**Product**
A person-shaped waiter robot on wheels. It carries one serving tray in front of it, turns its head, lights its eyes and speaks.

**Who needs it and why**
- An integrator fits it to one customer's restaurant floor and prepares that site beforehand.
- Staff key in a table. The robot takes the tray there and comes back, on fixed routes.
- Volume: 10 a year.

**Tray**
- Payload 5 kg.
- Takes the customer's trays: 420 x 262 mm at the rim, 356 x 216 mm at the base, 42 mm high.
- Tray base 0.9 to 1.15 m above the floor.
- Must not tip when someone leans on the tray's front edge with 200 N.

**Size and site**
- 1.4 to 1.8 m tall, and at most 55 kg.
- Passes a 750 mm doorway and turns within a 1.1 m circle.
- Ramps of 1 in 12, and door sills of 7 mm, on dry or wet floors.
- The dining floor has an open stair.
- Drinks get spilled on it, and floors are mopped.

**Motion and safety**
- At least 0.7 m/s in clear corridors and at most 0.5 m/s among guests, where it stops within 250 mm.
- A push of 75 N at foot level stops it.
- Staff can stop it by hand. Without power it holds on the ramp, yet can be freed and pushed with 40 N.
- The head turns at least 40 degrees each way.

**Power**
- 24 V, to suit the site's chargers.
- Six hours on a charge, at an average draw of up to 85 W.

**Cost and making**
- Build cost under 6,000 US dollars, bought parts included.
- Maker: a small metal shop that also forms and prints plastics. It does no fibre laminating, and there is no money for steel moulds.

# The design

**What the floor and the guests ask**

Loaded, the robot weighs about 50 kg. A ramp of 1 in 12 pulls it back with 50 x 9.81 / 12 = 41 N. The harder case is a tall body with a tray far out in front, on which someone leans with 200 N. The doorway keeps the base narrow, so the battery and drives go low and the upper body stays light.

**Two wheels in the middle, sprung**

To turn on the spot I put two driven 150 mm wheels on one axis, 470 mm apart, with five fixed omni wheels round them: one at the nose and four at the corners. Their rollers let them slide sideways in a turn. The widest sweep is the tray's corner, 468 mm from the middle, so it turns within 940 mm. Driven wheels at the back would swing the tray much wider.

Rigid wheels fail at the foot of a ramp. With the nose wheel 268 mm ahead of the axle and the rear pair 242 mm behind, the floor falls away under the axle by (268 / 12) x 242 / 510 = 11 mm, and the tyres hang. Each wheel therefore rides on a swing arm that drops 16 mm and rises 11. A spring gives about 195 N at 55 mm from the pivot, the wheel stands at 105 mm, and with the unit's own weight each tyre bears about 124 N. The pivot lies only 31 mm above the floor, so backing or braking takes just 31 / 105 = 0.3 of the thrust off the tyre.

**Keeping the tray from pulling it over**

I estimate the centre of mass 23 mm behind the axle. The sprung wheels push the body up with 248 N, which counts against it. On swivel castors alone, trailing at 168 mm ahead, it would tip at (441 x 0.191 - 248 x 0.168) / 0.248 = about 170 N on the front edge. That fails. A castor further forward has no room to swivel inside the base, but an omni wheel needs none. At 268 mm ahead it raises the limit to (441 x 0.291 - 248 x 0.268) / 0.148 = about 420 N in the middle of the edge.

At a corner the robot tips over the line from the nose wheel to the front wheel beside it. With castors there it would stand only about 210 N. Fixed omni wheels, 190 mm out and 170 mm ahead, give (441 x 0.259 - 248 x 0.238) / 0.235 = about 230 N.

**Motors, brakes and a way to push it**

The ramp takes 41 x 0.075 / 2 = 1.5 N m at each wheel, before rolling drag. The 24 V gearmotors give 1.77 N m rated and 5 N m at a crawl. At 102 rpm the robot does 0.8 m/s. Each wheel has its own 12 mm axle in two 6001 bearings, and a jaw coupling keeps the wheel's load off the gearhead.

Spring-applied brakes hold 2.4 N m a wheel, or 64 N together. One locking knob at the rear frees both by cable and bars driving.

**Finding the table**

A scanning laser with mapping would need no floor work, but it adds a costly sensor and a computer. The routes are fixed and the site is prepared anyway, so a magnetic sensor 28 mm above the floor follows a tape. This choice serves the cost aim most.

Ultrasonic sensors look ahead and behind, and small scanners under the tray watch its front edge and sides. Two more sensors there look down for the stair. From 1,007 mm high, a 30 degree half angle reaches 580 mm ahead of the sensor, which is 690 mm ahead of the nose wheel.

**A steel spine, and shells that carry little**

Load-bearing shells would have to be thick or laminated. Instead a 40 x 40 x 2 mm steel mast stands on a deck above the chassis and carries a shoulder bar. The chassis is a 10 mm aluminium plate, deep enough for M5 threads of two diameters. The same plate in steel would add about 14 kg and break the mass limit.

The arms are fixed. Motors would have to hold 49 N x 0.289 m = 14 N m for the payload alone, and nothing asks the tray to move. A bent 25 x 2 mm steel tube runs through each arm. The tray's corner lies outside the hand, so 200 N there puts about 230 N on the near arm. The elbow sees 230 x 0.42 = 97 N m, or 125 MPa in a section of 770 mm³, against a yield of 235.

The wooden tray has corner cleats and sloped stops round the customer's tray. Steel shims on the palms level it.

**The head's turn**

A standard servo turns a hollow spindle through two equal gears, and the lamp cable passes up the spindle. A head of roughly 1.5 kg at 80 mm radius, brought to 60 degrees a second in 0.1 s, takes about 0.1 N m. The servo stalls at 2.9. Travel is 45 degrees each way, and a flat on the spindle meets a pin at 49.5.

**Shells without steel moulds**

Ten a year pays for no injection mould. The chest, arms, hands and head are printed in nylon powder, which gives bosses and undercuts freely, then filled and painted. The skirt is 675 mm tall and 664 mm wide, too much powder for the cost aim, so it is formed from ABS sheet in two halves. It is widest at the seam, so that each half leaves its mould.

Most metal parts are laser-cut, bent, sawn or turned, with simple jigs and no dies.

**Spills and bumps**

The steel band round the base is the bumper. It hangs on four rubber mounts of 4 N/mm, and a switch trips after 3 mm: 4 x 4 x 3 = 48 N. A rubber wedge leads spills from the skirt over the band's rim. The rear hatch closes on a foam gasket with blind inserts.

**Wiring, assembly and service**

The loom runs from the main board up the mast, tied at four heights. The motor leads hang in a bow for the swing arms' travel.

The drive units are built on the bench, lifted in from below and pinned. Then come the band, omni wheels, deck and mast. The skirt is lowered over the mast, and the midriff, shoulders, arms, neck, chest, head and tray follow. Boards and battery go in last through the hatch. For service the nose wheel comes off first and then the band, by four screws, and each drive unit drops out on one pin.

**Check against the brief**

- Payload 5 kg: met in the arm tubes; the printed hands are to be tested.
- Customer's tray: met, its 356 x 216 mm base stands within 388 x 218 mm. Tray base at 1,031 mm: met.
- Height 1,600 mm: met. Mass 45 kg: an estimate, to be weighed.
- Doorway: met, 665 mm wide. Turning circle: met, 940 mm.
- Lean on the tray: 420 N in the middle and about 230 N at a corner. Met on paper; the hands are to be tested. The corner's 30 N to spare is used up if the centre of mass lies 18 mm further forward than I estimate, so its place must be found by weighing before release. Nose down on the ramp, the load shifts 1,031 / 12 = 86 mm forward, which alone cuts the corner's limit to 55 / 0.311 = 177 N: missed there, so routes must keep the tray uphill.
- Ramp: met for short climbs. Rolling drag takes the motors slightly past their rated torque; how long they bear that must be worked out. Wet, the tyres' 68 N covers the 41 and up to 27 of drag.
- Sills: backing over a bare edge of 7 mm takes roughly 100 N. The tyres grip with about 127 N dry and 68 N wet, so that would fail on wet floors. When preparing the site, the integrator therefore fixes a wedge to both sides of each sill, as wide as the doorway, 7 x 12 = 84 mm long and no steeper than the ramp. Only one pair of wheels climbs it at a time, which takes less than the ramp's 41 N: met where the doors clear the wedges, and still missed on wet floors where they don't, unless the customer agrees to trim those doors. Forward, with a full tray, it is to be tested.
- Speed: met, 0.8 m/s in corridors and 0.4 among guests. Stopping from 0.4 at 0.5 m/s² takes 160 mm plus 40 mm of lag: met on the level.
- Stair: from 0.8 m/s the brakes need about 330 mm on a dry floor, within the 690 seen. To be tested; such a stop may spill drinks.
- Foot-level push: 48 N when square on; off-centre pushes are to be tested.
- Hand stop: met, a button at the nape. Holding on the ramp: met, 64 N against 41.
- Pushing by hand: about 25 N expected on the level, to be tested. Up the ramp it takes 25 + 41 = 66 N: missed, and the customer must be asked whether two people may push.
- Head turn: met, 45 degrees each way.
- Keying in a table, speech and lit eyes: the parts are drawn; the software must still be written.
- 24 V: met. Six hours: met at a steady 85 W, where the 24 Ah pack lasts 24 x 24 / 85 = 6.8 hours; 20 Ah would last only 5.6. Its 32 cells of 6 Ah, each 32 mm thick and 70 mm long, lie three long, four wide and three high. They take about 213 x 132 x 99 mm of the 260 x 150 x 110 mm case, and 32 x 0.145 = 4.6 kg of the pack's 6. Once it has aged to 88% of its capacity, it no longer lasts six hours at that draw and must be replaced.
- Spills: to be tested. Mopping: the gearmotors' cases hang 54 mm above the floor with no cover below, so their sealing must be specified.
- Cost: not costed; the parts must be priced before release. The tape, fixed arms, formed skirt and lack of steel moulds serve it.
- Volume: met by processes that need no hard tooling.

The main weakness is sideways. On castors swivelled inward, 441 x 0.16 / 1.2 = about 59 N at the shoulder would tip it. The fixed omni wheels stand about 0.2 m out, as far as the chassis can hold their screws, which raises the limit only to 441 x 0.2 / 1.2 = about 74 N, and the wheels on the far side lift earlier. That comes of the narrow base, and the integrator must know it. It stays open: the base must widen toward the doorway's 750 mm, or carry ballast within the 55 kg. The omni wheels are to be tested at the shoulder, at the tray's corner and on the ramp.

design.py (build123d, millimetres) builds the pieces and their assembly, and ends with product, the parts list, where each made piece names the folder of its shop programs. Its other words: bodies: what moves as one, the first standing still; joins: how the copies of a body hold; joints: a tree, each at 0 in the pose drawn; stops: copies that meet at the end of a range; couples: gears, screws, belts and cables; rolls: how it runs on the floor; springs: their two ends; cables: drawn only; order: each copy with the way it comes from, and how far; show: about six seconds of the product at work; along: threaded on before the wire is fixed; carries: the load of its use; yearly: how many are made in a year; spec: the ratings, loads, sizes and flows of such a product; drives: what moves each axis; tools: tool points with their payload. Part 1 of 4:

FILE: design.py
"""Humanoid waiter robot: a differential drive under a skirt, a tray on two fixed arms, and a head that turns. It faces -y; its left is +x."""

import functools
import math

from build123d import *


# ---------------------------------------------------------------- skin
# Rows are (height, half width, front, back, fullness); fullness 2 is an ellipse, a pair is (front, back).
LOWER_BODY = [
    (80, 317, -301, 349, (2, 2.8)), (103, 325, -309, 357, (2, 2.8)), (132, 332, -316, 364, (2.05, 2.7)), (168, 330, -313, 362, (2.05, 2.7)),
    (212, 314, -295, 349, (2.05, 2.65)), (260, 282, -262, 319, (2.05, 2.55)), (310, 240, -226, 271, (2.05, 2.4)),
    (360, 199, -192, 218, (2.1, 2.3)), (410, 171, -164, 178, 2.1), (465, 148, -140, 148, 2.1), (520, 132, -122, 126, 2.1),
    (580, 124, -114, 117, 2.1), (640, 130, -112, 124, 2.1), (705, 147, -114, 140, 2.1), (770, 162, -117, 154, 2.1),
    (828, 168, -119, 160, 2.1), (868, 165, -116, 157, 2.1), (908, 151, -108, 141, 2.1), (942, 129, -98, 113, 2.1)]
CHEST = [
    (942, 124, -94, 106, 2.2), (985, 127, -100, 107, 2.2), (1035, 135, -114, 109, 2.2), (1090, 146, -131, 114, 2.2),
    (1145, 153, -139, 120, 2.2), (1200, 155, -131, 124, 2.2), (1245, 151, -106, 119, 2.2), (1278, 130, -82, 103, 2.2),
    (1301, 96, -62, 80, 2.1), (1315, 57, -50, 56, 2)]
HEAD = [
    (1358, 8, -42, -26, 2), (1361, 25, -62, -4, 2), (1372, 47, -83, 27, 2), (1392, 67, -98, 56, 2), (1420, 84, -106, 80, 2.05),
    (1455, 95, -109, 95, 2.1), (1495, 99, -109, 99, 2.1), (1532, 95, -105, 92, 2.1), (1563, 80, -91, 74, 2.1), (1585, 56, -66, 48, 2.05),
    (1597, 27, -35, 17, 2), (1600, 8, -17, -1, 2)]
# The hand's rows run along the forearm from the elbow: (distance, half width, underside, top, fullness).
HAND = [
    (236, 33, -33, 33, 2), (256, 38, -32, 44, 2), (280, 41, -28, 54, 2.1), (310, 42, -22, 58, 2.1), (340, 39, -9, 58, 2.1),
    (364, 32, 6, 56, 2), (383, 20, 21, 51, 2), (392, 6, 33, 43, 2)]
THUMB = [(0, 14, -16, 16, 2), (25, 18, -20, 20, 2), (50, 15, -18, 18, 2), (66, 10, -12, 12, 2), (72, 3, -4, 4, 2)]
THUMB_ROOT, THUMB_WAY = (14, 10, 262), (0.6, 0.7, 0.5)
WALL, HEAD_WALL = 3, 4
SKIRT_Z, BELT_Z, MIDRIFF_Z, WAIST_Z, CHEST_TOP = 95, 770, 828, 942, 1315  # the skirt hangs from the belt, and ends inside the band, under the drip seal
SEAM_GAP, BELT_GAP = 0.15, 0.1  # between the skirt's halves, and between them and the belt
LAP, LAP_PLAY, WAIST_GAP = 25, 1, 1.5  # the chest hangs on the shoulder bar, clear of the midriff

# ---------------------------------------------------------------- base
BASE_R, BASE_Y, BASE_BACK, BASE_CORNER_R = 332, 16, 364, 250  # a half circle in front, two corners behind
BAND_Z, BAND_TOP, BAND_T = 20, 103, 1.5
RING_Z, RING_T, RING_INSET, RING_LUG_R = 80, 3, 24, 24
# The band is the bumper: it hangs on four rubber mounts, and 50 N from any side moves it the 3 mm that trip a switch
RING_POSTS = [(s * x, y) for x, y in ((250, -136), (278, 180)) for s in (1, -1)]
BUMPER_SWITCHES, BUMPER_D, STICK_D, STICK_HOLE = [(s * 290, 112) for s in (1, -1)], 12, 3, 5
DRIP_LIP, DRIP_SLOPE = (0.5, 0.8), (16, 6)  # overhang and edge; run and rise of the seal that leads spills over the band's rim
SKIRT_PAD, SKIRT_PAD_ANGLE, SKIRT_PAD_X = (30, 8, 22), 50, 60  # foam on the chassis's edge, which steadies the skirt's rim
# Switch, brake release and charging parts stand dry under the chassis, behind a window in the band
PANEL_Y, PANEL_Z, PANEL_T, PANEL_W, PANEL_FOOT, PANEL_FLANGE = 330, 55, 2, 164, 30, 28
PANEL_WINDOW, WINDOW_R, WINDOW_RING_W = (152, 42), 8, 12
PANEL_SCREWS = [(s * 68, PANEL_Y - 18) for s in (1, -1)]
SWITCH_X, RELEASE_X, FUSE_X, CHARGE_X = -55, -12, 24, 56
SWITCH_CUT, PANEL_HOLE = (30, 22), 16.2  # cut-outs of a 30 x 22 rocker and of M16 panel parts
MAIN_FUSE, CHARGE_DIODE = (74, 325), (50, 250)  # their screws, on and under the chassis
CHASSIS_Z, CHASSIS_T, CHASSIS_INSET = 108, 10, 27  # it lies on the omni wheels' forks, above the motors
CHASSIS_TOP = CHASSIS_Z + CHASSIS_T
MOUNT_D, MOUNT_L = 16, CHASSIS_Z - RING_Z - RING_T
WHEEL_NOTCH, SWING_NOTCH = (206, 80), (153, -30, 44)  # from x, half length; from x, front, back. Open to the edge, so that a wheel slides off
BATTERY_GROMMET, SUPPLY_GROMMET, MOTOR_GROMMETS = (0, 305), (0, 116), [(s * 74, 116) for s in (1, -1)]
CHASSIS_GROMMETS = [BATTERY_GROMMET, SUPPLY_GROMMET, *MOTOR_GROMMETS]
# Omni wheels need no room to swivel: the first bears close behind the band and keeps the robot from tipping over its tray,
# and the others stand as far out as the chassis can hold their screws
OMNIS = [(0, -268), *[(s * x, y) for x, y in ((190, -170), (210, 242)) for s in (1, -1)]]
OMNI_D, OMNI_W, OMNI_PITCH, OMNI_PLATE_T, OMNI_ROLLERS, ROLLER_R = 75, 38, (60, 20), 2.5, 5, 9
GUIDE, GUIDE_Y, GUIDE_Z, GUIDE_LUG, GUIDE_PITCH = (165, 30, 25), -140, 28, (15, 4), 150  # it reads a magnetic tape on or under the flooring
GUIDE_POST_D, GUIDE_POST_L, GUIDE_THREAD = 12, CHASSIS_Z - GUIDE_Z - GUIDE[2], 12
GUIDE_POSTS = [(s * GUIDE_PITCH / 2, GUIDE_Y) for s in (1, -1)]
SENSOR_Z, SENSOR_ANGLES, SENSOR_D, SENSOR_RAKE = 122, (-27, 0, 27), 21, 15  # raked bezels set the beams level in the leaning skin
REAR_SENSOR_Z, REAR_SENSOR_ANGLE, HATCH_SENSOR_Z, CHEST_SENSOR_Z = 150, 148, 185, 988  # the one in the chest looks ahead under the tray
HATCH_HALF, HATCH_R = [(153, 128), (153, 320), (100, 445)], 32  # x and z of its corners
HATCH_GAP, HATCH_LEDGE, HATCH_LAP, HATCH_FRAME_T, HATCH_SEAT, HATCH_BOSS_R = 1, 13, 12, 5, 4, 5
HATCH_SCREWS = [(s * x, z) for x, z in ((75, 137), (144, 205), (144, 295), (121, 372), (45, 436)) for s in (1, -1)]
GASKET_T, GASKET_SQUEEZED = 2, 1.4  # foam all round the hatch; air comes from under the base and leaves at the waist

# ---------------------------------------------------------------- drive units; x is counted outward from the middle
WHEEL_D, TYRE_W, RIM_D, TRACK = 150, 40, 126, 470
AXLE_Z = WHEEL_D / 2
SWING_IN, SWING_OUT, SWING_T, SWING_Z = 159, 211, 3, 16
SWING_X, SWING_FLOOR = (SWING_IN + SWING_OUT) / 2, SWING_Z + SWING_T
PIVOT_Y, PIVOT_Z, PIVOT_D = -105, 31, 10  # so low that backing or braking takes only 0.3 of its thrust off the tyre
SWING_NOSE = PIVOT_Y - 20
SWING_SIDE = [(SWING_NOSE, SWING_Z), (37, SWING_Z), (37, 98), (-37, 98), (SWING_NOSE, PIVOT_Z + 14)]
SWING_DROOP, SWING_RISE = 8.5, 6  # 16 mm down and 11 mm up at the wheel, for the foot and the crest of a ramp of 1 in 12
PIVOT_BLOCK, BLOCK_Y = (42, 32, CHASSIS_Z - SWING_FLOOR - 3), PIVOT_Y - 4  # its lower front edge stops the arm's nose when the wheel hangs
BLOCK_SCREWS, BLOCK_DOWELS, BLOCK_THREAD = [(s * 12, 0) for s in (1, -1)], [(s * 14, s * 10) for s in (1, -1)], 12
BLOCK_DOWEL_D, BLOCK_DOWEL_L, BLOCK_DOWEL_SEAT = 4, 16, 3.99  # tight in the block, H7 in the chassis
BUSH_D, BUSH_L, BUSH_FLANGE = 14, 12, (18, 1.5)  # 1 mm of end play takes up the bend and the weld of the channel
PIN_HEAD, PIN_L = (16, 3), 57
CLIP_GROOVE_D, CLIP_T = 8, 1  # DIN 6799 8
SPRING_Y, BUFFER_H = -50, 13  # the buffer ends the rise before the motor reaches the chassis
SEAT_FLANGE, SEAT_D, SEAT_H = (32, 3), 22, 36
SPRING_D, SPRING_WIRE, SPRING_COILS, SPRING_FREE = 30, 3.5, 8, 102  # 195 N as fitted; with its own weight a wheel bears 124 N
SPRING_L = CHASSIS_Z - SWING_FLOOR - 2 * SEAT_FLANGE[1]
MOTOR_D, MOTOR_PILOT, MOTOR_PCD, MOTOR_L = 42, 25, 35, 152  # face of a 42 mm planetary gearhead
COUPLING_X, COUPLING_D, COUPLING_L, COUPLING_HUB = SWING_IN + 9, 30, 35, 11
WHEEL_BEARING = (12, 28, 8, 17.1)  # 6001: bore, outside, width, inner ring
# Only the turning rings are pressed, on k5 journals with a relief between them; the outer rings slide in H7 seats, with end float
JOURNAL_PRESS, JOURNAL_RELIEF, SEAT_PLAY, BEARING_FLOAT = 0.006, 0.2, 0.01, 0.2
PILOT_PLAY, LEAD_IN, CLINCH_HOLE = 0.04, 0.5, 5.4
HOUSING_X, HOUSING_L, HOUSING_D, HOUSING_PILOT, HOUSING_BORE = SWING_OUT - SWING_T, 38, 38, 34, 24
HOUSING_FLANGE, HOUSING_PITCH = (62, 5), (22, 48)
AXLE_X, AXLE_D, AXLE_COLLAR, AXLE_FLAT = COUPLING_X + 22, 12, (16, 3), (5, 13)
HUB_X, HUB_BOSS, HUB_POCKET_D = TRACK / 2 - TYRE_W / 2, (28, 16), 114
HUB_WEB_X = HOUSING_X + HOUSING_L + AXLE_COLLAR[1]
HUB_END = HUB_WEB_X + HUB_BOSS[1]
AXLE_L = HUB_END - 0.5 - AXLE_X
KEY_W, KEY_L, KEY_DEPTH, KEY_X, KEYWAY_TO = 4, 12, 2.5, HUB_WEB_X + 8, 7.8  # DIN 6885 A 4 x 4

# ---------------------------------------------------------------- deck, battery and mast
PILLAR_D, PILLAR_L, PILLAR_THREAD = 16, 115, 16
DECK, DECK_Z, DECK_T = (232, 200), CHASSIS_TOP + PILLAR_L, 6
DECK_TOP = DECK_Z + DECK_T
PILLARS = [(s * 95, y) for y in (-75, 75) for s in (1, -1)]
SHELF_FOOT_Y, SHELF_Y, SHELF_TOP, SHELF_T = 63, 96, 416, 3  # it stands upright, and the boards face the hatch
BATTERY, BATTERY_Y = (260, 150, 110), 210
BRACKET_T, BRACKET_W, BRACKET_LEG, BRACKET_HOLE = 2, 30, 28, 18
BRACKETS = [(x, BATTERY_Y + s * BATTERY[1] / 2, s * 90) for s in (1, -1) for x in (105, -105)] + [(s * BATTERY[0] / 2, BATTERY_Y, 90 - s * 90) for s in (1, -1)]
STRAP_X, STRAP_W, STRAP_T, STRAP_PLAY, STRAP_FOOT, STRAP_LAP = 45, 25, 3, 2, 30, 15
PAD, PAD_SQUEEZED = (STRAP_W, 70, 3), 2  # foam under each strap
STRAP_SCREW_Y = BATTERY_Y + BATTERY[1] / 2 + STRAP_PLAY + 20
MAST, MAST_WALL = 40, 2
TUBE_R = 2 * MAST_WALL
FOOT, FOOT_PITCH, PLATE_T = 120, 90, 6
MAST_Z = DECK_TOP + PLATE_T
WAIST_PLATE, WAIST_PITCH, WAIST_OPENING = 140, 110, 130
WAIST_PLATE_Z = BELT_Z - PLATE_T
WAIST_GROMMET, GROMMET_D = (0, 38), 20
LOOM_TIES = (480, 620, 900, 1080)
BELT_POST_R, BELT_POST_TOP = 82, 860

# ---------------------------------------------------------------- boards
BOARD_T, STANDOFF_L, STANDOFF_D = 1.6, 10, 4.2
BOARD_Y = SHELF_Y + STANDOFF_L
MAIN_BOARD, MAIN_BOARD_Z = (220, 124), 312
MAIN_BOARD_HOLES = [(x, y) for y in (-56, 56) for x in (-104, -36, 36, 104)]
# As seen through the hatch; no two sockets take the same plug
PLUGS = {"left encoder": (-89, -54), "left motor": (-66, -54), "guide": (-48, -54), "switches": (-21, -54), "supply": (0, -53), "charger": (22, -54),
         "right motor": (66, -54), "right encoder": (89, -54), "front sensors": (-84, 54), "rear drop": (-64, 54), "audio": (-50, 54), "servo": (-24, 54),
         "chest sensor": (-11, 54), "lamps": (2, 54), "stop": (20, 54), "radio": (50, 54), "tray": (65, 54), "rear sensors": (86, 54)}
MODULE, MODULE_PITCH, MODULE_X, MODULE_Z, MODULE_PLUG_Y = (50, 36), (42, 28), 50, 396, 14
LAMP_BOARD_D, LAMP_PITCH, LAMP_PLUG_Y = 42, 32, 6

# ---------------------------------------------------------------- shoulders, arms and tray
SHOULDER_X, SHOULDER_Y, SHOULDER_Z = 204, 8, 1200
UPPER_ARM_L, TOE_IN = 240, 5
SHOULDER_R, SOCKET_R, SOCKET_L = 46, 45, 66
UPPER_ARM = [(46, 0), (46, -40), (45, -68), (42, -84), (41, -150), (40, -UPPER_ARM_L)]  # radius, height from the shoulder
SLEEVE_SEAM = (-80, 1.6, 42)  # height, width and floor radius of the seam under the shoulder's cap
WRIST_GAP, BEND_PLAY = 1.5, 4  # the hand rides on the tube; the forearm's ribs leave it room for a degree of error in the elbow
WRIST = HAND[0][0] - WRIST_GAP
FOREARM = [(45, 0), (44, 30), (40, 80), (37.5, 120), (33, WRIST)]  # radius, distance from the elbow
ARM_RIBS, FOREARM_RIBS = (-90, -170), (80, WRIST - WALL / 2)
ARM_TUBE_D, ARM_TUBE_WALL, ARM_BEND_R, ARM_TUBE_REACH = 25, 2, 50, 316
GLUE_GAP, TUBE_PLAY = 0.15, 0.4  # round the tube: in the upper arms' ribs, and in the hands' sleeves
TUBE_NUT = (20, 36)  # it stands a little out of the tube's end, for its weld
BAR_L, BAR_WALL = 210, 4
BAR_TOP = SHOULDER_Z + MAST / 2
SADDLE, SADDLE_PITCH = (84, 84), (56, 62)
SADDLE_Z = SHOULDER_Z - MAST / 2 - PLATE_T
MAST_L = SADDLE_Z - PLATE_T - MAST_Z
FLANGE, FLANGE_SOCKET, FLANGE_X = (40, 24), (25.3, 20), BAR_L / 2
ARM_PIN_D, ARM_PIN_X = 5, 13  # from the bar's end: a cross pin clocks the tube to the spigot's flat for welding
SPIGOT_D, SPIGOT_L, SPIGOT_FLAT, SPIGOT_SCREWS, SPIGOT_THREAD = 31.5, 56, 14, (14, 42), 14  # its flat is screwed to the bar's back wall
BAR_Y = SHOULDER_Y + SPIGOT_FLAT + BAR_WALL - MAST / 2
HAND_SCREW, TRAY_SCREWS = 302, (282, 345)  # from the elbow
TRAY, TRAY_Y, TRAY_Z, TRAY_CORNER_R = (452, 262, 18), -281, 1013, 6
# The tray floats 3 mm each way under each screw's washer, and is levelled by the shims on the palms
TRAY_HOLE, TRAY_RECESS, TRAY_WASHER, SHIM, SHIMS = 11, (27, 5), (5.3, 20, 1.5), (5.3, 20, 1), 3
TRAY_SENSOR, TRAY_SENSOR_R, TRAY_SENSOR_PITCH, TRAY_POCKET, POCKET_PLAY, TRAY_GROOVE = (24, 16, 12), 4, 16, 6, 0.2, 6  # let into the underside
SCANNER_AIMS = (-40, 55)  # outward from straight ahead: the front pair look across the front edge, the rear pair along the sides
DROP_SENSORS = [(s * 60, -94) for s in (1, -1)]  # from the tray's middle; they watch the floor ahead of the base and beside it
CLEAT = (30, 30, 18)
CLEATS = [(sx * (TRAY[0] - CLEAT[0] - 4) / 2, sy * (TRAY[1] - CLEAT[1] - 4) / 2) for sy in (-1, 1) for sx in (1, -1)]
TRAY_STOP_X, TRAY_STOP_L, TRAY_STOP_LIP = 115, 54, 4
TRAY_STOP_FOOT, TRAY_STOP_TOP, TRAY_STOP_SCREW = 22, 12, 11  # from the tray's edge; the slope follows the serving tray's side
SALVER_TOP, SALVER_FLOOR, SALVER_H, SALVER_SIDE_H = (420, 262), (356, 216), 42, 22
CHEST_SCREWS = [(s * 85, z) for z in (990, 1255) for s in (1, -1)]
CHEST_STAYS = (36, -36)
STOP_Z, STOP_Y, STOP_HOLE, STOP_PANEL = 1262, 122, 22.3, 5  # seat of a 22 mm control unit, for panels of 1 to 6
STOP_TILT, STOP_BOSS = 45, (50, 28)  # it faces up, so that a blow on it goes down toward the wheels
REAR_DROP_Z, REAR_DROP_Y, REAR_DROP_TILT, REAR_DROP_BOSS = 1130, 131, 45, (32, 34)  # it watches the floor and the lane behind
CHEST_GROMMET_D = 8  # for the tray's lead
TRANSMITTER, HOLSTER_Y, HOLSTER_Z, HOLSTER_H = (48, 20, 110), 173, 775, 47  # a pocket on the back of the belt
SPEAKER_Z, SPEAKER_Y, SPEAKER_PITCH = 1040, 96, 53

# ---------------------------------------------------------------- neck and head
NECK = [(43, 1316), (50, 1342), (34, 1390)]  # radius and height of the barrel's foot, belly and top
NECK_GAP, NECK_TAB_R = 2, 56
BRIDGE_TOP, BRIDGE_T, BRIDGE_W, BRIDGE_FOOT, BRIDGE_Y = 1274, 3, 122, 86, (-62, 66)
BRIDGE_SCREWS = [(s * 75, BAR_Y + y) for s in (1, -1) for y in (-10, 10)]
NECK_BEARING = (20, 32, 7, 23.8)  # 6804
COLUMN_Z, COLUMN_L, COLUMN_D, COLUMN_PILOT, COLUMN_BORE = BRIDGE_TOP - BRIDGE_T, 64, 48, 38, 28
COLUMN_FLANGE, COLUMN_PCD = (66, 5), 56
SPINDLE_Z, SPINDLE_TOP, SPINDLE_D, SPINDLE_BORE = 1247, 1396, 23, 13
SPINDLE_HEAD_D, SPINDLE_PCD, SPINDLE_THREAD, SPINDLE_FLAT = 40, 30, 10, (9.2, 11)
NECK_RANGE = 45
# A flat on the spindle meets the pin at 49.5 degrees each way
STOP_PIN_D, STOP_PIN_L, STOP_PIN_R, STOP_PIN_DEPTH, STOP_FLAT = 4, 20, 20, 13, (11, 10)
STOP_PIN_SEAT = 3.99  # undersize dowel reamer; the spindle's head stands over the pin and keeps it in
GEAR_MODULE, GEAR_TEETH, GEAR_W, GEAR_BACKLASH, GEAR_HUB = 1.5, 30, 8, 0.12, (34, 12)
GEAR_Z, GEAR_SHIELD = SPINDLE_Z + GEAR_HUB[1], (32, 3)
SERVO_Y = -GEAR_MODULE * GEAR_TEETH
HORN_PCD, PINION_BORE = 14, 6
SERVO_LUGS = [(10 + x, y) for x in (-24, 24) for y in (-5, 5)]  # standard servo: lugs at 48 x 10
SERVO_Z, SERVO_LUG_T, HOLDER_T = GEAR_Z - 21, 2.5, 3
SERVO_POST_X, SERVO_POST_D, SERVO_POST_L = 45, 10, COLUMN_Z - SERVO_Z
# The frame yields at 27 N m through the holes of its foot; lying on its back, the robot puts 10 N m on it
HEAD_FRAME_Y, HEAD_FRAME_T, HEAD_FRAME_W, HEAD_FRAME_H, HEAD_FRAME_WINDOW = -32, 4, 64, 158, (24, 70)
FACE_SCREWS = [(s * 22, z) for z in (1432, 1544) for s in (1, -1)]
HEAD_SCREWS = [(s * 45, z) for z in (1422, 1552) for s in (1, -1)]
EYE_X, EYE_Z, EYE_D, IRIS_D, EYE_DEPTH = 42, 1492, 48, 39, 16
PUPIL_D, PUPIL_RING = 18, (2, 1.2)  # a groove round the pupil, where the light shows brighter
VISOR_R, VISOR_BRIDGE, VISOR_T = 30, 36, 2
MOUTH_Z, MOUTH_W = 1407, 42
EAR_Y, EAR_Z, EAR_D, EAR_TIP, EAR_ROOT, EAR_NECK_D, EAR_BOARD = 8, 1472, 104, 112, 74, 70, 80  # the head parts at EAR_Y


# ================================================================ helpers
def polar(radius, degrees):
    return radius * math.cos(math.radians(degrees)), radius * math.sin(math.radians(degrees))


def grid(across, along, x=0, y=0):
    """The four corners of a hole pattern."""
    return [(x + i * across / 2, y + j * along / 2) for j in (-1, 1) for i in (1, -1)]


def facing(origin, z_dir, x_dir=None):
    return Location(Plane(origin=origin, x_dir=x_dir, z_dir=z_dir))


def down(x, y, z):
    return Location((x, y, z), (180, 0, 0))


def outward(side, x, y=0, z=AXLE_Z):
    """A place on a cross axis: its z points outward and its x up."""
    return facing((side * x, y, z), (side, 0, 0), (0, 0, 1))


def rearward(x, y, z):
    return facing((x, y, z), (0, 1, 0), (1, 0, 0))


def forearm_place(side):
    """At the elbow: z along the forearm, y up."""
    c, s = polar(1, TOE_IN)
    return facing((side * SHOULDER_X, SHOULDER_Y, SHOULDER_Z - UPPER_ARM_L), (-side * s, -c, 0), (c, -side * s, 0))


def section(z, half, front, back, fullness, widest=None):
    """One level outline of a shell; it is widest half way back, or at that y."""
    powers = fullness if isinstance(fullness, tuple) else (fullness, fullness)
    middle, points = (front + back) / 2 if widest is None else widest, []
    for k in range(24):
        c, s = polar(1, 15 * k)
        n = powers[c > 0]
        if widest is not None:  # rounder beside the seam, for draft
            n = 2 + (n - 2) * min(1, 4 * c ** 2)
        r = (abs(s) ** n + abs(c) ** n) ** (-1 / n)
        points.append(Vector(half * r * s, middle + (back - middle if c > 0 else middle - front) * r * c, z))
    return Wire([Edge.make_spline(points, periodic=True, parameters=list(range(25)))])


def body(rows):
    return Solid.make_loft([section(*row) for row in rows])


def inset(rows, wall):
    """The rows of the surface that lies a wall further in."""
    out = []
    for k, (z, half, front, back, fullness) in enumerate(rows):
        a, b = rows[max(k - 1, 0)], rows[min(k + 1, len(rows) - 1)]
        steps = [wall * math.hypot(1, (b[i] - a[i]) / (b[0] - a[0])) for i in (1, 2, 3)]
        out.append((z, half - steps[0], front + steps[1], back - steps[2], fullness))
    return out


def shrunk(rows, wall):
    """The rows of a closed, round body that is a wall smaller on every side."""
    spans = [(rows[0][0], rows[-1][0]), (-max(r[1] for r in rows), max(r[1] for r in rows)), (min(r[2] for r in rows), max(r[3] for r in rows))]
    fit = lambda v, span: span[0] + wall + (v - span[0]) * (1 - 2 * wall / (span[1] - span[0]))
    return [(fit(z, spans[0]), fit(half, spans[1]), fit(front, spans[2]), fit(back, spans[2]), n) for z, half, front, back, n in rows]


def between(shape, low, high):
    return shape.intersect(Solid.make_box(1000, 1000, high - low, Plane((-500, -500, low)))).solid()


@functools.cache
def lower_body(wall=0):
    """Up to the belt it is widest at the seam of the skirt's halves."""
    return body([(*row, BASE_Y if row[0] <= MIDRIFF_Z else None) for row in inset(LOWER_BODY, wall)])


@functools.cache
def chest_body(wall=0):
    return body(inset(CHEST, wall))


@functools.cache
def head_body(wall=0):
    return body(shrunk(HEAD, wall))


def on_skin(skin, origin, way):
    """Where a ray from the inside leaves the skin; z is the skin's normal."""
    point, normal = max(skin.find_intersection_points(Axis(origin, way)), key=lambda hit: hit[0].dot(Vector(way)))
    return facing(point, normal, Vector(0, 0, 1).cross(normal))


def base_outline(inward):
    """The plan of the base, so far inside the band's face."""
    r, corner, back = BASE_R - inward, BASE_CORNER_R - inward, BASE_BACK - inward
    with BuildSketch(mode=Mode.PRIVATE) as plan:
        with BuildLine():
            ThreePointArc((-r, BASE_Y), (0, BASE_Y - r), (r, BASE_Y))
            FilletPolyline((r, BASE_Y), (r, back), (-r, back), (-r, BASE_Y), radius=corner)
        make_face()
    return plan.sketch


def folded(path, thickness):
    """The section of a sheet folded along a middle line, with an inside radius of one thickness."""
    with BuildSketch(mode=Mode.PRIVATE) as strip:
        with BuildLine():
            FilletPolyline(*path, radius=1.5 * thickness)
        trace(line_width=thickness)
    return strip.sketch


def lathe_section(*points):
    """A closed profile of (radius, z) points, to revolve about z."""
    return Plane.XZ * Face(Wire.make_polygon([(r, z, 0) for r, z in points]))


def gear_outline():
    """Involute teeth of 20 degrees, one centred on +x."""
    pitch = GEAR_MODULE * GEAR_TEETH / 2
    base, tip, root = pitch * math.cos(math.radians(20)), pitch + GEAR_MODULE, pitch - 1.25 * GEAR_MODULE
    involute = lambda r: math.degrees(math.tan(math.acos(base / r)) - math.acos(base / r))
    half = lambda r: 90 / GEAR_TEETH - math.degrees(GEAR_BACKLASH / 2 / pitch) + involute(pitch) - involute(r)
    edges, step = [], 360 / GEAR_TEETH
    for a in (k * step for k in range(GEAR_TEETH)):
        for s in (-1, 1):
            edges.append(Edge.make_line(polar(root, a + s * half(base)), polar(base, a + s * half(base))))
            edges.append(Edge.make_three_point_arc(*(polar(r, a + s * half(r)) for r in (base, pitch, tip))))
        edges.append(Edge.make_three_point_arc(*(polar(tip, a + s * half(tip)) for s in (-1, 0, 1))))
        edges.append(Edge.make_three_point_arc(polar(root, a + half(base)), polar(root, a + step / 2), polar(root, a + step - half(base))))
    return Face(Wire(edges))


UP = (Align.CENTER, Align.CENTER, Align.MIN)
DOWN = (Align.CENTER, Align.CENTER, Align.MAX)
SIDES = (1, -1)  # left, right
THIRDS = (90, 210, 330)


def raked(z, angle, turn):
    """A range sensor in the skin, at that angle from straight ahead. Its z is the beam, which is raked upward from the skin's normal, then turned about it."""
    return on_skin(lower_body(), (0, BASE_Y, z), (*polar(1, angle - 90), 0)) * Rot(0, 0, turn) * Rot(-SENSOR_RAKE, 0, 0)


@functools.cache
def sensor_places():
    """Three in the front of the skirt, two in its back, and one in the hatch."""
    return [*[raked(SENSOR_Z, a, 0) for a in SENSOR_ANGLES], *[raked(REAR_SENSOR_Z, s * REAR_SENSOR_ANGLE, -90 * s) for s in SIDES], raked(HATCH_SENSOR_Z, 180, 180)]


@functools.cache
def chest_grommet_place():
    return on_skin(chest_body(), (0, 0, TRAY_Z + TRAY[2] / 2), (0, -1, 0))


@functools.cache
def chest_sensor_place():
    return on_skin(chest_body(), (0, 0, CHEST_SENSOR_Z), (0, -1, 0))


@functools.cache
def hatch_places():
    return [on_skin(lower_body(), (x, BASE_Y, z), (0, 1, 0)) for x, z in HATCH_SCREWS]


def on_shelf(x, z):
    """The underside of a board: z points to the hatch, y up."""
    return facing((x, BOARD_Y, z), (0, 1, 0), (-1, 0, 0))


MAIN_BOARD_PLACE, AUDIO_PLACE, RADIO_PLACE = on_shelf(0, MAIN_BOARD_Z), on_shelf(MODULE_X, MODULE_Z), on_shelf(-MODULE_X, MODULE_Z)
SEATS = [(s * SWING_X, SPRING_Y) for s in SIDES]
STRAP_SCREWS = [(s * STRAP_X, STRAP_SCREW_Y) for s in SIDES]
TRAY_STOPS = [Location((sx * TRAY_STOP_X, sy * TRAY[1] / 2, TRAY[2]), (0, 0, 90 - 90 * sy)) for sy in (-1, 1) for sx in SIDES]  # on the tray
SCANNERS = [Location((x, y, TRAY_POCKET), (0, 0, math.copysign(1, x) * SCANNER_AIMS[y > 0])) for x, y in CLEATS]
DROPS = [Pos(x, y, TRAY_POCKET) for x, y in DROP_SENSORS]
TRAY_SENSOR_SCREWS = [(s * TRAY_SENSOR_PITCH / 2, 0) for s in SIDES]
TRAY_LEAD = [(0, TRAY[1] / 2), (0, 115), (25, 95), CLEATS[2], CLEATS[0], *DROP_SENSORS, CLEATS[1], CLEATS[3]]  # in from the rear edge, then from sensor to sensor
STOP = rearward(0, STOP_Y, STOP_Z) * Rot(STOP_TILT, 0, 0)
REAR_DROP = rearward(0, REAR_DROP_Y, REAR_DROP_Z) * Rot(-REAR_DROP_TILT, 0, 0)


@functools.cache
def eye_places():
    return [on_skin(head_body(), (s * EYE_X, 0, EYE_Z), (0, -1, 0)) for s in SIDES]


def ear_place(side, x=0):
    return facing((side * x, EAR_Y, EAR_Z), (side, 0, 0), (0, 0, 1))


def bracket_screws():
    return [(x + polar(BRACKET_HOLE, a)[0], y + polar(BRACKET_HOLE, a)[1]) for x, y, a in BRACKETS]


def chassis_threads():
    """Every M5 hole in the chassis."""
    omnis = [p for x, y in OMNIS for p in grid(*OMNI_PITCH, x, y)]
    return omnis + RING_POSTS + bracket_screws() + STRAP_SCREWS + PANEL_SCREWS + [MAIN_FUSE, CHARGE_DIODE]


def over_blocks(spots):
    return [(s * SWING_X + x, BLOCK_Y + y) for s in SIDES for x, y in spots]


def standoff_places():
    patterns = ((MAIN_BOARD_PLACE, MAIN_BOARD_HOLES), (RADIO_PLACE, grid(*MODULE_PITCH)), (AUDIO_PLACE, grid(*MODULE_PITCH)))
    return [place * Pos(x, y, -STANDOFF_L) for place, spots in patterns for x, y in spots]


def tray_screws():
    return [tuple((forearm_place(s) * Pos(0, 0, along)).position)[:2] for s in SIDES for along in TRAY_SCREWS]


def tray_stop_screws():
    return [tuple((place * Pos(0, -TRAY_STOP_SCREW)).position)[:2] for place in TRAY_STOPS]


def tray_sensor_screws():
    return [tuple((place * Pos(x, y)).position)[:2] for place in SCANNERS + DROPS for x, y in TRAY_SENSOR_SCREWS]


# ================================================================ base
def make_chassis():
    (wheel_x, half), (swing_x, front, back) = WHEEL_NOTCH, SWING_NOTCH
    with BuildPart() as part:
        with BuildSketch():
            add(base_outline(CHASSIS_INSET))
            with BuildSketch(mode=Mode.SUBTRACT) as notches:
                Polygon((swing_x, front), (wheel_x, front), (wheel_x, -half), (BASE_R, -half), (BASE_R, half), (wheel_x, half), (wheel_x, back), (swing_x, back), align=None)
                fillet(notches.vertices(), 8)
                mirror(about=Plane.YZ)
            for spots, d in ((chassis_threads(), 5), (SEATS, 5.5), (PILLARS + over_blocks(BLOCK_SCREWS), 6.6), (over_blocks(BLOCK_DOWELS), BLOCK_DOWEL_D),
                             (CHASSIS_GROMMETS, GROMMET_D), (BUMPER_SWITCHES, BUMPER_D + 0.5), (GUIDE_POSTS, 4.5)):
                with Locations(*spots):
                    Circle(d / 2, mode=Mode.SUBTRACT)
        extrude(amount=CHASSIS_T)
    return part.part


def make_base_band():
    with BuildPart() as part:
        with BuildSketch():
            add(base_outline(0))
            add(base_outline(BAND_T), mode=Mode.SUBTRACT)
        extrude(amount=BAND_TOP - BAND_Z)
        with BuildSketch(Plane.XZ.offset(-BASE_BACK)):
            with Locations((0, PANEL_Z - BAND_Z)):
                RectangleRounded(*PANEL_WINDOW, WINDOW_R)
        extrude(amount=2 * BAND_T, mode=Mode.SUBTRACT)
    return part.part


def make_shell_ring():
    with BuildPart() as part:
        with BuildSketch():
            add(base_outline(BAND_T + 0.1))
            add(base_outline(RING_INSET), mode=Mode.SUBTRACT)
            with Locations((0, BASE_BACK - WINDOW_RING_W)):  # it passes the panel's parts when the band goes on
                RectangleRounded(*PANEL_WINDOW, WINDOW_R, align=(Align.CENTER, Align.MAX), mode=Mode.SUBTRACT)
            for spots, d in ((RING_POSTS, 5.5), (BUMPER_SWITCHES, STICK_HOLE)):
                with Locations(*spots):
                    Circle(RING_LUG_R)
                    Circle(d / 2, mode=Mode.SUBTRACT)
        extrude(amount=RING_T)
    return part.part


PANEL_PATH = [(PANEL_Y - PANEL_FLANGE, CHASSIS_Z - PANEL_T / 2), (PANEL_Y - PANEL_T / 2, CHASSIS_Z - PANEL_T / 2), (PANEL_Y - PANEL_T / 2, PANEL_FOOT)]


def make_switch_panel():
    with BuildPart() as part:
        extrude(Plane.YZ * folded(PANEL_PATH, PANEL_T), amount=PANEL_W / 2, both=True)
        with BuildSketch(Plane.XZ.offset(-PANEL_Y)):
            with Locations((SWITCH_X, PANEL_Z)):
                Rectangle(*SWITCH_CUT)
            with Locations(*[(x, PANEL_Z) for x in (RELEASE_X, FUSE_X, CHARGE_X)]):
                Circle(PANEL_HOLE / 2)
        extrude(amount=PANEL_T, mode=Mode.SUBTRACT)
        with BuildSketch(Plane.XY.offset(CHASSIS_Z)):
            for spots, d in ((PANEL_SCREWS, 5.5), ([BATTERY_GROMMET], GROMMET_D + 6)):
                with Locations(*spots):
                    Circle(d / 2)
        extrude(amount=-PANEL_T, mode=Mode.SUBTRACT)
    return part.part


def post(d, length, thread, depth):
    """A round post, tapped at both ends."""
    with BuildPart() as part:
        Cylinder(d / 2, length, align=UP)
        chamfer(part.edges().filter_by(GeomType.CIRCLE), 0.5)
        with Locations(Pos(0, 0, length), down(0, 0, 0)):
            add(tapped_hole(thread, depth), mode=Mode.SUBTRACT)
    return part.part


PITCH = {3: 0.5, 4: 0.7, 5: 0.8, 6: 1, 8: 1.25}


def tapped_hole(thread, depth):
    """A blind thread from z = 0 down, with the drill's run-out and point under it."""
    core, drilled = (thread - PITCH[thread]) / 2, depth + 3 * PITCH[thread]
    return Solid.revolve(lathe_section((0, 0), (thread / 2, 0), (thread / 2, -depth), (core, -depth), (core, -drilled), (0, -drilled - 0.6 * core)), 360, Axis.Z)


def make_pillar():
    return post(PILLAR_D, PILLAR_L, 6, PILLAR_THREAD)


def make_guide_post():
    return post(GUIDE_POST_D, GUIDE_POST_L, 4, GUIDE_THREAD)


def make_deck():
    with BuildPart() as part:
        with BuildSketch():
            RectangleRounded(*DECK, 12)
            for spots, d in ((PILLARS, 6.6), (grid(FOOT_PITCH, FOOT_PITCH), 9)):
                with Locations(*spots):
                    Circle(d / 2, mode=Mode.SUBTRACT)
        extrude(amount=DECK_T)
    return part.part


SHELF_PATH = [(SHELF_FOOT_Y, SHELF_T / 2), (SHELF_Y + SHELF_T / 2, SHELF_T / 2), (SHELF_Y + SHELF_T / 2, SHELF_TOP - DECK_TOP)]


def make_board_shelf():
    with BuildPart() as part:
        extrude(Plane.YZ * folded(SHELF_PATH, SHELF_T), amount=DECK[0] / 2, both=True)
        fillet(part.edges().filter_by(Axis.Y).group_by(Axis.Z)[-1], 20)
        with Locations(*PILLARS[2:]):
            Hole(6.6 / 2)
        with Locations(*[Pos(0, 0, -DECK_TOP) * place for place in standoff_places()]):
            Hole(STANDOFF_D / 2)
    return part.part


BRACKET_PATH = [(BRACKET_LEG, BRACKET_T / 2), (BRACKET_T / 2, BRACKET_T / 2), (BRACKET_T / 2, BRACKET_LEG)]


def make_battery_bracket():
    with BuildPart() as part:
        extrude(Plane.XZ * folded(BRACKET_PATH, BRACKET_T), amount=BRACKET_W / 2, both=True)
        with BuildSketch():
            with Locations((BRACKET_HOLE, 0)):
                SlotOverall(9.5, 5.5)  # it is pushed up to the battery's case
        extrude(amount=BRACKET_T, mode=Mode.SUBTRACT)
    return part.part


STRAP_BACK, STRAP_TOP = BATTERY_Y + BATTERY[1] / 2 + STRAP_PLAY, BATTERY[2] + PAD_SQUEEZED + STRAP_T / 2
STRAP_PATH = [(STRAP_BACK + STRAP_FOOT, STRAP_T / 2), (STRAP_BACK + STRAP_T / 2, STRAP_T / 2), (STRAP_BACK + STRAP_T / 2, STRAP_TOP), (DECK[1] / 2 - STRAP_LAP, STRAP_TOP)]


def make_battery_strap():
    """Its tongue slides under the deck, and its one screw stands under the hatch."""
    with BuildPart() as part:
        extrude(Plane.YZ * folded(STRAP_PATH, STRAP_T), amount=STRAP_W / 2, both=True)
        with Locations((0, STRAP_SCREW_Y)):
            Hole(5.5 / 2)
    return part.part


# ================================================================ drive units
SWING_HALF = (SWING_OUT - SWING_IN - SWING_T) / 2
SWING_WEB = SWING_Z + SWING_T / 2 - AXLE_Z
SWING_PATH = [(SWING_HALF, AXLE_Z), (SWING_HALF, SWING_WEB), (SWING_T / 2 - SWING_HALF, SWING_WEB)]
MOTOR_SCREWS = [polar(MOTOR_PCD / 2, 45 + 90 * k) for k in range(4)]


def swing_side():
    """The outline of both sides of a swing arm, as (y, z) from the wheel's axis."""
    with BuildSketch(mode=Mode.PRIVATE) as side:
        Polygon(*[(y, z - AXLE_Z) for y, z in SWING_SIDE], align=None)
        fillet(side.vertices().sort_by(Axis.Y)[2:], 8)
        with Locations((PIVOT_Y, PIVOT_Z - AXLE_Z)):
            Circle(PIVOT_D / 2, mode=Mode.SUBTRACT)
    return side.sketch


def make_swing_cheek(stock=0):
    """The motor's side of a swing arm; the channel is too deep to be bent from one blank."""
    with BuildPart() as part:
        with BuildSketch():
            add(swing_side())
            Circle(MOTOR_PILOT / 2 - stock, mode=Mode.SUBTRACT)
            with Locations(*MOTOR_SCREWS):
                Circle(4.5 / 2, mode=Mode.SUBTRACT)
        extrude(amount=SWING_T)
    return part.part


def make_left_swing_arm(stock=0):
    """With its cheek, a channel that is open above: the pilots of motor and bearing housing sit in H7 seats, which are bored in line after welding."""
    with BuildPart() as part:
        extrude(Plane.XZ * folded(SWING_PATH, SWING_T), amount=150, both=True)
        extrude(Plane.YZ * swing_side(), amount=50, both=True, mode=Mode.INTERSECT)
        with BuildSketch(Plane.YZ):
            Circle(HOUSING_PILOT / 2 - stock)
            with Locations(*MOTOR_SCREWS):  # the motor's screws and their driver pass here
                Circle(4)
            with Locations(*grid(*HOUSING_PITCH[::-1])):
                Circle(CLINCH_HOLE / 2)
        extrude(amount=50, mode=Mode.SUBTRACT)
        with Locations((0, SPRING_Y, 0)):
            Hole(5.5 / 2)
    return part.part


def make_right_swing_arm(stock=0):
    return mirror(make_left_swing_arm(stock), Plane.YZ)


BLOCK_MOUTHS = [facing((s * PIVOT_BLOCK[0] / 2, PIVOT_Y - BLOCK_Y, PIVOT_Z - CHASSIS_Z), (s, 0, 0)) for s in SIDES]


def make_pivot_block():
    """It hangs under the chassis; two dowels set the wheel's toe."""
    with BuildPart() as part:
        Box(*PIVOT_BLOCK, align=DOWN)
        with Locations(*BLOCK_MOUTHS):
            CounterSinkHole(BUSH_D / 2, BUSH_D / 2 + LEAD_IN, counter_sink_angle=90)
        with Locations(*BLOCK_SCREWS):
            add(tapped_hole(6, BLOCK_THREAD), mode=Mode.SUBTRACT)
        with Locations(*BLOCK_DOWELS):
            Hole(BLOCK_DOWEL_SEAT / 2, depth=BLOCK_DOWEL_L / 2 + 1)
    return part.part


BUSH_PROFILE = [(BUSH_D / 2 - 0.4, -BUSH_L), (BUSH_D / 2 + 0.02, -BUSH_L + 1), (BUSH_D / 2 + 0.02, 0), (BUSH_FLANGE[0] / 2, 0),
                (BUSH_FLANGE[0] / 2, BUSH_FLANGE[1] - 1), (BUSH_FLANGE[0] / 2 - 1, BUSH_FLANGE[1])]


def make_pivot_bush():
    with BuildPart() as part:
        revolve(lathe_section((PIVOT_D / 2, -BUSH_L), *BUSH_PROFILE, (PIVOT_D / 2 + LEAD_IN, BUSH_FLANGE[1]), (PIVOT_D / 2, BUSH_FLANGE[1] - LEAD_IN)), Axis.Z)
    return part.part


PIN_R, PIN_GROOVE = PIVOT_D / 2 - 0.035, SWING_IN - SWING_OUT - 0.6
PIN_PROFILE = [(PIN_R - 0.6, -PIN_L), (PIN_R, -PIN_L + 0.6), (PIN_R, 0), (PIN_HEAD[0] / 2, 0), (PIN_HEAD[0] / 2, PIN_HEAD[1])]


def clip_groove(top):
    """The groove of a DIN 6799 8 clip, below that height."""
    return lathe_section((CLIP_GROOVE_D / 2, top), (10, top), (10, top - CLIP_T - 0.05), (CLIP_GROOVE_D / 2, top - CLIP_T - 0.05))


def make_pivot_pin():
    with BuildPart() as part:
        revolve(lathe_section((0, -PIN_L), *PIN_PROFILE, (0, PIN_HEAD[1])), Axis.Z)
        revolve(clip_groove(PIN_GROOVE), Axis.Z, mode=Mode.SUBTRACT)
    return part.part


SEAT_PROFILE = [(SEAT_FLANGE[0] / 2, 0), (SEAT_FLANGE[0] / 2, SEAT_FLANGE[1]), (SEAT_D / 2, SEAT_FLANGE[1]), (SEAT_D / 2, 12), (SEAT_D / 2 - 3, SEAT_H)]


def make_spring_seat():
    with BuildPart() as part:
        revolve(lathe_section((0, 0), *SEAT_PROFILE, (0, SEAT_H)), Axis.Z)
        Hole(5 / 2)
    return part.part


def make_wheel_spring():
    with BuildPart() as part:
        Cylinder(SPRING_D / 2, SPRING_L, align=UP)
        Hole(SPRING_D / 2 - SPRING_WIRE)
    return part.part


def bearing_housing(length, barrel, pilot, flange, bore, bearing):
    """A flanged barrel with a 3 mm pilot, and a bearing seat with a lead-in at each end."""
    seat, width, top = (bearing[1] + SEAT_PLAY) / 2, bearing[2], 3 + flange[1]
    with BuildPart(mode=Mode.PRIVATE) as part:
        revolve(lathe_section(
            (pilot / 2 - 0.5, 0), (pilot / 2, 0.5), (pilot / 2, 3), (flange[0] / 2, 3), (flange[0] / 2, top), (barrel / 2, top),
            (barrel / 2, length - 0.5), (barrel / 2 - 0.5, length), (seat + 0.4, length), (seat, length - 0.4), (seat, length - width),
            (bore / 2, length - width), (bore / 2, width + BEARING_FLOAT), (seat, width + BEARING_FLOAT), (seat, 0.4), (seat + 0.4, 0)), Axis.Z)
    return part.part


def make_wheel_housing():
    with BuildPart() as part:
        add(bearing_housing(HOUSING_L, HOUSING_D, HOUSING_PILOT - PILOT_PLAY, HOUSING_FLANGE, HOUSING_BORE, WHEEL_BEARING))
        with Locations(*grid(*HOUSING_PITCH)):
            Hole(4.5 / 2)
    return part.part


def relief(r, start, end):
    """The waist of a shaft between two journals, as (radius, z) points."""
    return [(r, start), (r - JOURNAL_RELIEF, start + 1), (r - JOURNAL_RELIEF, end - 1), (r, end)]


AXLE_SHOULDER, AXLE_GROOVE, AXLE_THREAD = HOUSING_X + HOUSING_L - AXLE_X, HOUSING_X - AXLE_X, 12
AXLE_SLIP_R, AXLE_JOURNAL_R = AXLE_D / 2 - 0.01, (AXLE_D + JOURNAL_PRESS) / 2
AXLE_PROFILE = [(AXLE_D / 2 - 0.6, 0), (AXLE_SLIP_R, 0.6), (AXLE_SLIP_R, AXLE_GROOVE - CLIP_T), (AXLE_JOURNAL_R, AXLE_GROOVE), (AXLE_JOURNAL_R, AXLE_SHOULDER)]
AXLE_RELIEF = relief(AXLE_JOURNAL_R, AXLE_GROOVE + WHEEL_BEARING[2], AXLE_SHOULDER - WHEEL_BEARING[2])


def make_axle():
    r, collar, top = AXLE_D / 2, AXLE_COLLAR[0] / 2, AXLE_SHOULDER + AXLE_COLLAR[1]
    with BuildPart() as part:
        revolve(lathe_section((0, 0), *AXLE_PROFILE[:-1], *AXLE_RELIEF, AXLE_PROFILE[-1], (collar, AXLE_SHOULDER), (collar, top), (AXLE_SLIP_R, top),
                              (AXLE_SLIP_R, AXLE_L - 0.6), (r - 0.6, AXLE_L), (0, AXLE_L)), Axis.Z)
        revolve(clip_groove(AXLE_GROOVE), Axis.Z, mode=Mode.SUBTRACT)
        with Locations((AXLE_FLAT[0], 0, 0)):  # for the coupling's set screw
            Box(4, AXLE_D, AXLE_FLAT[1], align=(Align.MIN, Align.CENTER, Align.MIN), mode=Mode.SUBTRACT)
        with BuildSketch(Plane.YZ.offset(r - KEY_DEPTH)):
            with Locations((0, KEY_X - AXLE_X)):
                SlotOverall(KEY_L, KEY_W, rotation=90)
        extrude(amount=KEY_W, mode=Mode.SUBTRACT)
        with Locations((0, 0, AXLE_L)):
            add(tapped_hole(4, AXLE_THREAD), mode=Mode.SUBTRACT)
    return part.part


def make_wheel_hub():
    """Dished, so that the tyre stands between its two bearings."""
    rim, web, end, boss = RIM_D / 2, HUB_WEB_X - HUB_X, HUB_END - HUB_X, HUB_BOSS[0] / 2
    with BuildPart() as part:
        revolve(lathe_section((HUB_POCKET_D / 2, 0), (rim - 1, 0), (rim, 1), (rim, TYRE_W - 1), (rim - 1, TYRE_W), (boss, TYRE_W), (boss, end - 1),
                              (boss - 1, end), (AXLE_D / 2, end), (AXLE_D / 2, web + LEAD_IN), (AXLE_D / 2 + LEAD_IN, web), (HUB_POCKET_D / 2, web)), Axis.Z)
        Box(KEYWAY_TO, KEY_W, end, align=(Align.MIN, Align.CENTER, Align.MIN), mode=Mode.SUBTRACT)
    return part.part

# ================================================================ mast and shoulders
def square_tube(wall, length):
    with BuildPart(mode=Mode.PRIVATE) as part:
        with BuildSketch():
            RectangleRounded(MAST, MAST, 2 * wall)  # EN 10219
            RectangleRounded(MAST - 2 * wall, MAST - 2 * wall, wall, mode=Mode.SUBTRACT)
        extrude(amount=length)
    return part.part


def square_plate(size, pitch, hole, vent=0):
    with BuildPart(mode=Mode.PRIVATE) as part:
        with BuildSketch():
            RectangleRounded(*size, 12)
            with Locations(*grid(*pitch)):
                Circle(hole / 2, mode=Mode.SUBTRACT)
            if vent:
                Circle(vent / 2, mode=Mode.SUBTRACT)
        extrude(amount=PLATE_T)
    return part.part


def make_mast():
    return square_tube(MAST_WALL, MAST_L)


def make_mast_foot():
    return square_plate((FOOT, FOOT), (FOOT_PITCH, FOOT_PITCH), 9, vent=10)


def make_waist_plate():
    with BuildPart() as part:
        add(square_plate((WAIST_PLATE, WAIST_PLATE), (WAIST_PITCH, WAIST_PITCH), 5))
        with BuildSketch():
            RectangleRounded(MAST + 0.3, MAST + 0.3, TUBE_R)
            with Locations(WAIST_GROMMET):
                Circle(GROMMET_D / 2)
        extrude(amount=PLATE_T, mode=Mode.SUBTRACT)
    return part.part


def make_mast_cap():
    return square_plate(SADDLE, SADDLE_PITCH, 6)


def make_saddle():
    return square_plate(SADDLE, SADDLE_PITCH, 6.6)


FLANGE_SCREWS = [s * (FLANGE_X - inward) for s in SIDES for inward in SPIGOT_SCREWS]


def make_shoulder_bar():
    with BuildPart() as part:
        add(square_tube(BAR_WALL, BAR_L).moved(facing((-BAR_L / 2, 0, 0), (1, 0, 0), (0, 1, 0))))
        with Locations(*[(x, y - BAR_Y, MAST / 2) for x, y in BRIDGE_SCREWS]):
            Hole(4 / 2, depth=2 * BAR_WALL)
        with Locations(*[rearward(x, 0, 0) for x in CHEST_STAYS]):
            Hole(4.5 / 2)
        with Locations(*[rearward(x, MAST / 2, 0) for x in FLANGE_SCREWS]):
            Hole(9 / 2, depth=2 * BAR_WALL)
    return part.part


FLANGE_PROFILE = [(SPIGOT_D / 2 - 2, -SPIGOT_L), (SPIGOT_D / 2, 3 - SPIGOT_L), (SPIGOT_D / 2, 0), (FLANGE[0] / 2, 0)]
SOCKET_FLOOR = FLANGE[1] - FLANGE_SOCKET[1]
SOCKET_PROFILE = [(FLANGE_SOCKET[0] / 2 + LEAD_IN, FLANGE[1]), (FLANGE_SOCKET[0] / 2, FLANGE[1] - LEAD_IN), (FLANGE_SOCKET[0] / 2, SOCKET_FLOOR)]


def make_arm_flange():
    """A collar with a socket for the arm's tube, and a spigot that slides into the shoulder bar; the flat sets the forearm level."""
    with BuildPart() as part:
        revolve(lathe_section((0, -SPIGOT_L), *FLANGE_PROFILE, (FLANGE[0] / 2, FLANGE[1]), *SOCKET_PROFILE, (0, SOCKET_FLOOR)), Axis.Z)
        with Locations((SPIGOT_FLAT, 0, 0)):
            Box(5, SPIGOT_D, SPIGOT_L, align=(Align.MIN, Align.CENTER, Align.MAX), mode=Mode.SUBTRACT)
        with Locations(*[facing((SPIGOT_FLAT, 0, -inward), (1, 0, 0)) for inward in SPIGOT_SCREWS]):
            add(tapped_hole(8, SPIGOT_THREAD), mode=Mode.SUBTRACT)
        with Locations(facing((0, 0, ARM_PIN_X), (1, 0, 0))):
            Hole(ARM_PIN_D / 2)
    return part.part


ELBOW = Pos(-SHOULDER_X, -SHOULDER_Y, -SHOULDER_Z) * forearm_place(1)  # seen from the left shoulder
ARM_TUBE_START, ARM_TUBE_PIN = FLANGE_X + SOCKET_FLOOR - SHOULDER_X, FLANGE_X + ARM_PIN_X - SHOULDER_X


def make_left_arm_tube():
    with BuildPart() as part:
        with BuildLine() as middle:
            FilletPolyline((ARM_TUBE_START, 0, 0), (0, 0, 0), ELBOW.position, (ELBOW * Pos(0, 0, ARM_TUBE_REACH)).position, radius=ARM_BEND_R)
        with BuildSketch(Plane.YZ.offset(ARM_TUBE_START)):
            Circle(ARM_TUBE_D / 2)
            Circle(ARM_TUBE_D / 2 - ARM_TUBE_WALL, mode=Mode.SUBTRACT)
        sweep(path=middle.line)
        with Locations(ELBOW * facing((0, ARM_TUBE_D / 2 + 1, HAND_SCREW), (0, 1, 0))):
            Hole(4.5 / 2, depth=8)
        with Locations(rearward(ARM_TUBE_PIN, 0, 0)):
            Hole(ARM_PIN_D / 2, depth=ARM_TUBE_D)
    return part.part


def make_right_arm_tube():
    return mirror(make_left_arm_tube(), Plane.YZ)


def make_tube_nut():
    """Welded into the end of the arm's tube, while a screw draws it up under the tube's hole."""
    with BuildPart() as part:
        Cylinder(TUBE_NUT[0] / 2, TUBE_NUT[1])
        with Locations(rearward(0, 0, 0)):
            Hole(4 / 2)
    return part.part


# ================================================================ arms and tray
def limb(outline, wall, start, cone=False):
    """A turned body with a ball at its start; outline is (radius, z), start is the way to the ball's pole, and with cone its last stretch is straight."""
    points = [(r - wall, z) for r, z in outline]
    ball, curve = points[0][0], points[:-1] if cone else points
    with BuildPart(mode=Mode.PRIVATE) as part:
        with BuildSketch(Plane.XZ):
            with BuildLine():
                ThreePointArc((0, start * ball), polar(ball, start * 45), points[0])
                Spline(*curve, tangents=[(0, -start), (Vector(points[-1]) - Vector(points[-2])).normalized() if cone else (0, -start)])
                Polyline(*points[len(curve) - 1:], (0, points[-1][1]), (0, start * ball))
            make_face()
        revolve(axis=Axis.Z)
    return part.part


def arm_body(wall):
    with BuildPart(mode=Mode.PRIVATE) as part:
        add(limb(UPPER_ARM, wall, 1).rotate(Axis.Z, 40))
        add(limb(FOREARM, wall, -1, cone=True).rotate(Axis.Z, -50).moved(ELBOW))
        with Locations(facing((-2, 0, 0), (-1, 0, 0), (0, 0.6, 0.8))):
            Cylinder(SOCKET_R - wall, SOCKET_L - 2, align=UP)
    return part.part


@functools.cache
def arm_shell():
    """The left arm before it is parted: a wall, two ribs that are bonded to the tube's straight upper length, and two that stand clear of it."""
    ribs = [Pos(0, 0, z) for z in ARM_RIBS] + [ELBOW * Pos(0, 0, along) for along in FOREARM_RIBS]
    with BuildPart(mode=Mode.PRIVATE) as room:
        add(arm_body(WALL))
        with Locations(*ribs):
            Cylinder(SHOULDER_R, WALL, mode=Mode.SUBTRACT)
    with BuildPart(mode=Mode.PRIVATE) as part:
        add(arm_body(0))
        add(room.part, mode=Mode.SUBTRACT)
        for pair, play in ((ribs[:2], GLUE_GAP), (ribs[2:], BEND_PLAY)):
            with Locations(*pair):
                Cylinder(ARM_TUBE_D / 2 + play, 2 * WALL, mode=Mode.SUBTRACT)
        z, width, floor = SLEEVE_SEAM
        revolve(lathe_section((floor, z), (SHOULDER_R, z), (SHOULDER_R, z + width), (floor, z + width)), Axis.Z, mode=Mode.SUBTRACT)
    return part.part


def arm_half(keep):
    with BuildPart() as part:
        add(arm_shell())
        split(bisect_by=Plane(origin=(0, 0, 0), z_dir=ELBOW.x_axis.direction), keep=keep)
    return part.part


def make_left_outer_arm():
    return arm_half(Keep.TOP)


def make_left_inner_arm():
    return arm_half(Keep.BOTTOM)


def make_right_outer_arm():
    return mirror(make_left_outer_arm(), Plane.YZ)


def make_right_inner_arm():
    return mirror(make_left_inner_arm(), Plane.YZ)


PALM_Z = TRAY_Z - SHIMS * SHIM[2]
PALM = PALM_Z - SHOULDER_Z + UPPER_ARM_L  # above the forearm's line
HAND_SEAT, SLEEVE_END = ARM_TUBE_D / 2 + 6, HAND_SCREW + TUBE_NUT[1] / 2 + 1


@functools.cache
def make_left_hand():
    """A hollow mitten with a sleeve for the arm's tube; the palm is flat under the tray, and the thumb stands beside its edge."""
    wrist, sleeve = HAND[0][0], ARM_TUBE_D / 2 + 4
    columns = [facing((0, PALM, along), (0, 1, 0)) for along in (HAND_SCREW, *TRAY_SCREWS)]
    tray = forearm_place(1).inverse() * Pos(0, TRAY_Y, PALM_Z)
    with BuildPart(mode=Mode.PRIVATE) as room:
        add(body(shrunk(HAND, WALL)))
        with Locations(tray * Pos(0, 0, -WALL)):
            Box(TRAY[0] + 50, TRAY[1], 50, align=UP, mode=Mode.SUBTRACT)
        with Locations((0, 0, wrist)):
            Cylinder(sleeve, SLEEVE_END + WALL - wrist, align=UP, mode=Mode.SUBTRACT)
        with Locations(*columns):
            Cylinder(7.5, PALM + 40, align=DOWN, mode=Mode.SUBTRACT)
    with BuildPart() as part:
        add(body(HAND))
        add(body(THUMB).moved(facing(THUMB_ROOT, THUMB_WAY, Vector(0, 1, 0).cross(Vector(THUMB_WAY)))))
        add(room.part, mode=Mode.SUBTRACT)
        with Locations(tray):
            Box(TRAY[0] + 2 * BEND_PLAY, TRAY[1], 50, align=UP, mode=Mode.SUBTRACT)
        with Locations((0, -TUBE_PLAY)):  # it lies on top of the tube
            Cylinder(ARM_TUBE_D / 2 + TUBE_PLAY, SLEEVE_END, align=UP, mode=Mode.SUBTRACT)
        with Locations(columns[0]):
            CounterBoreHole(4.5 / 2, 4.5, PALM - HAND_SEAT, depth=PALM)
        with Locations(*columns[1:]):
            Hole(6 / 2, depth=14)  # M5 inserts
        with Locations(*[(*polar(23, 45 + 90 * k), wrist + 5) for k in range(4)]):  # the powder runs out here
            Hole(3.5, depth=6)
    return part.part


def make_right_hand():
    return mirror(make_left_hand(), Plane.YZ)
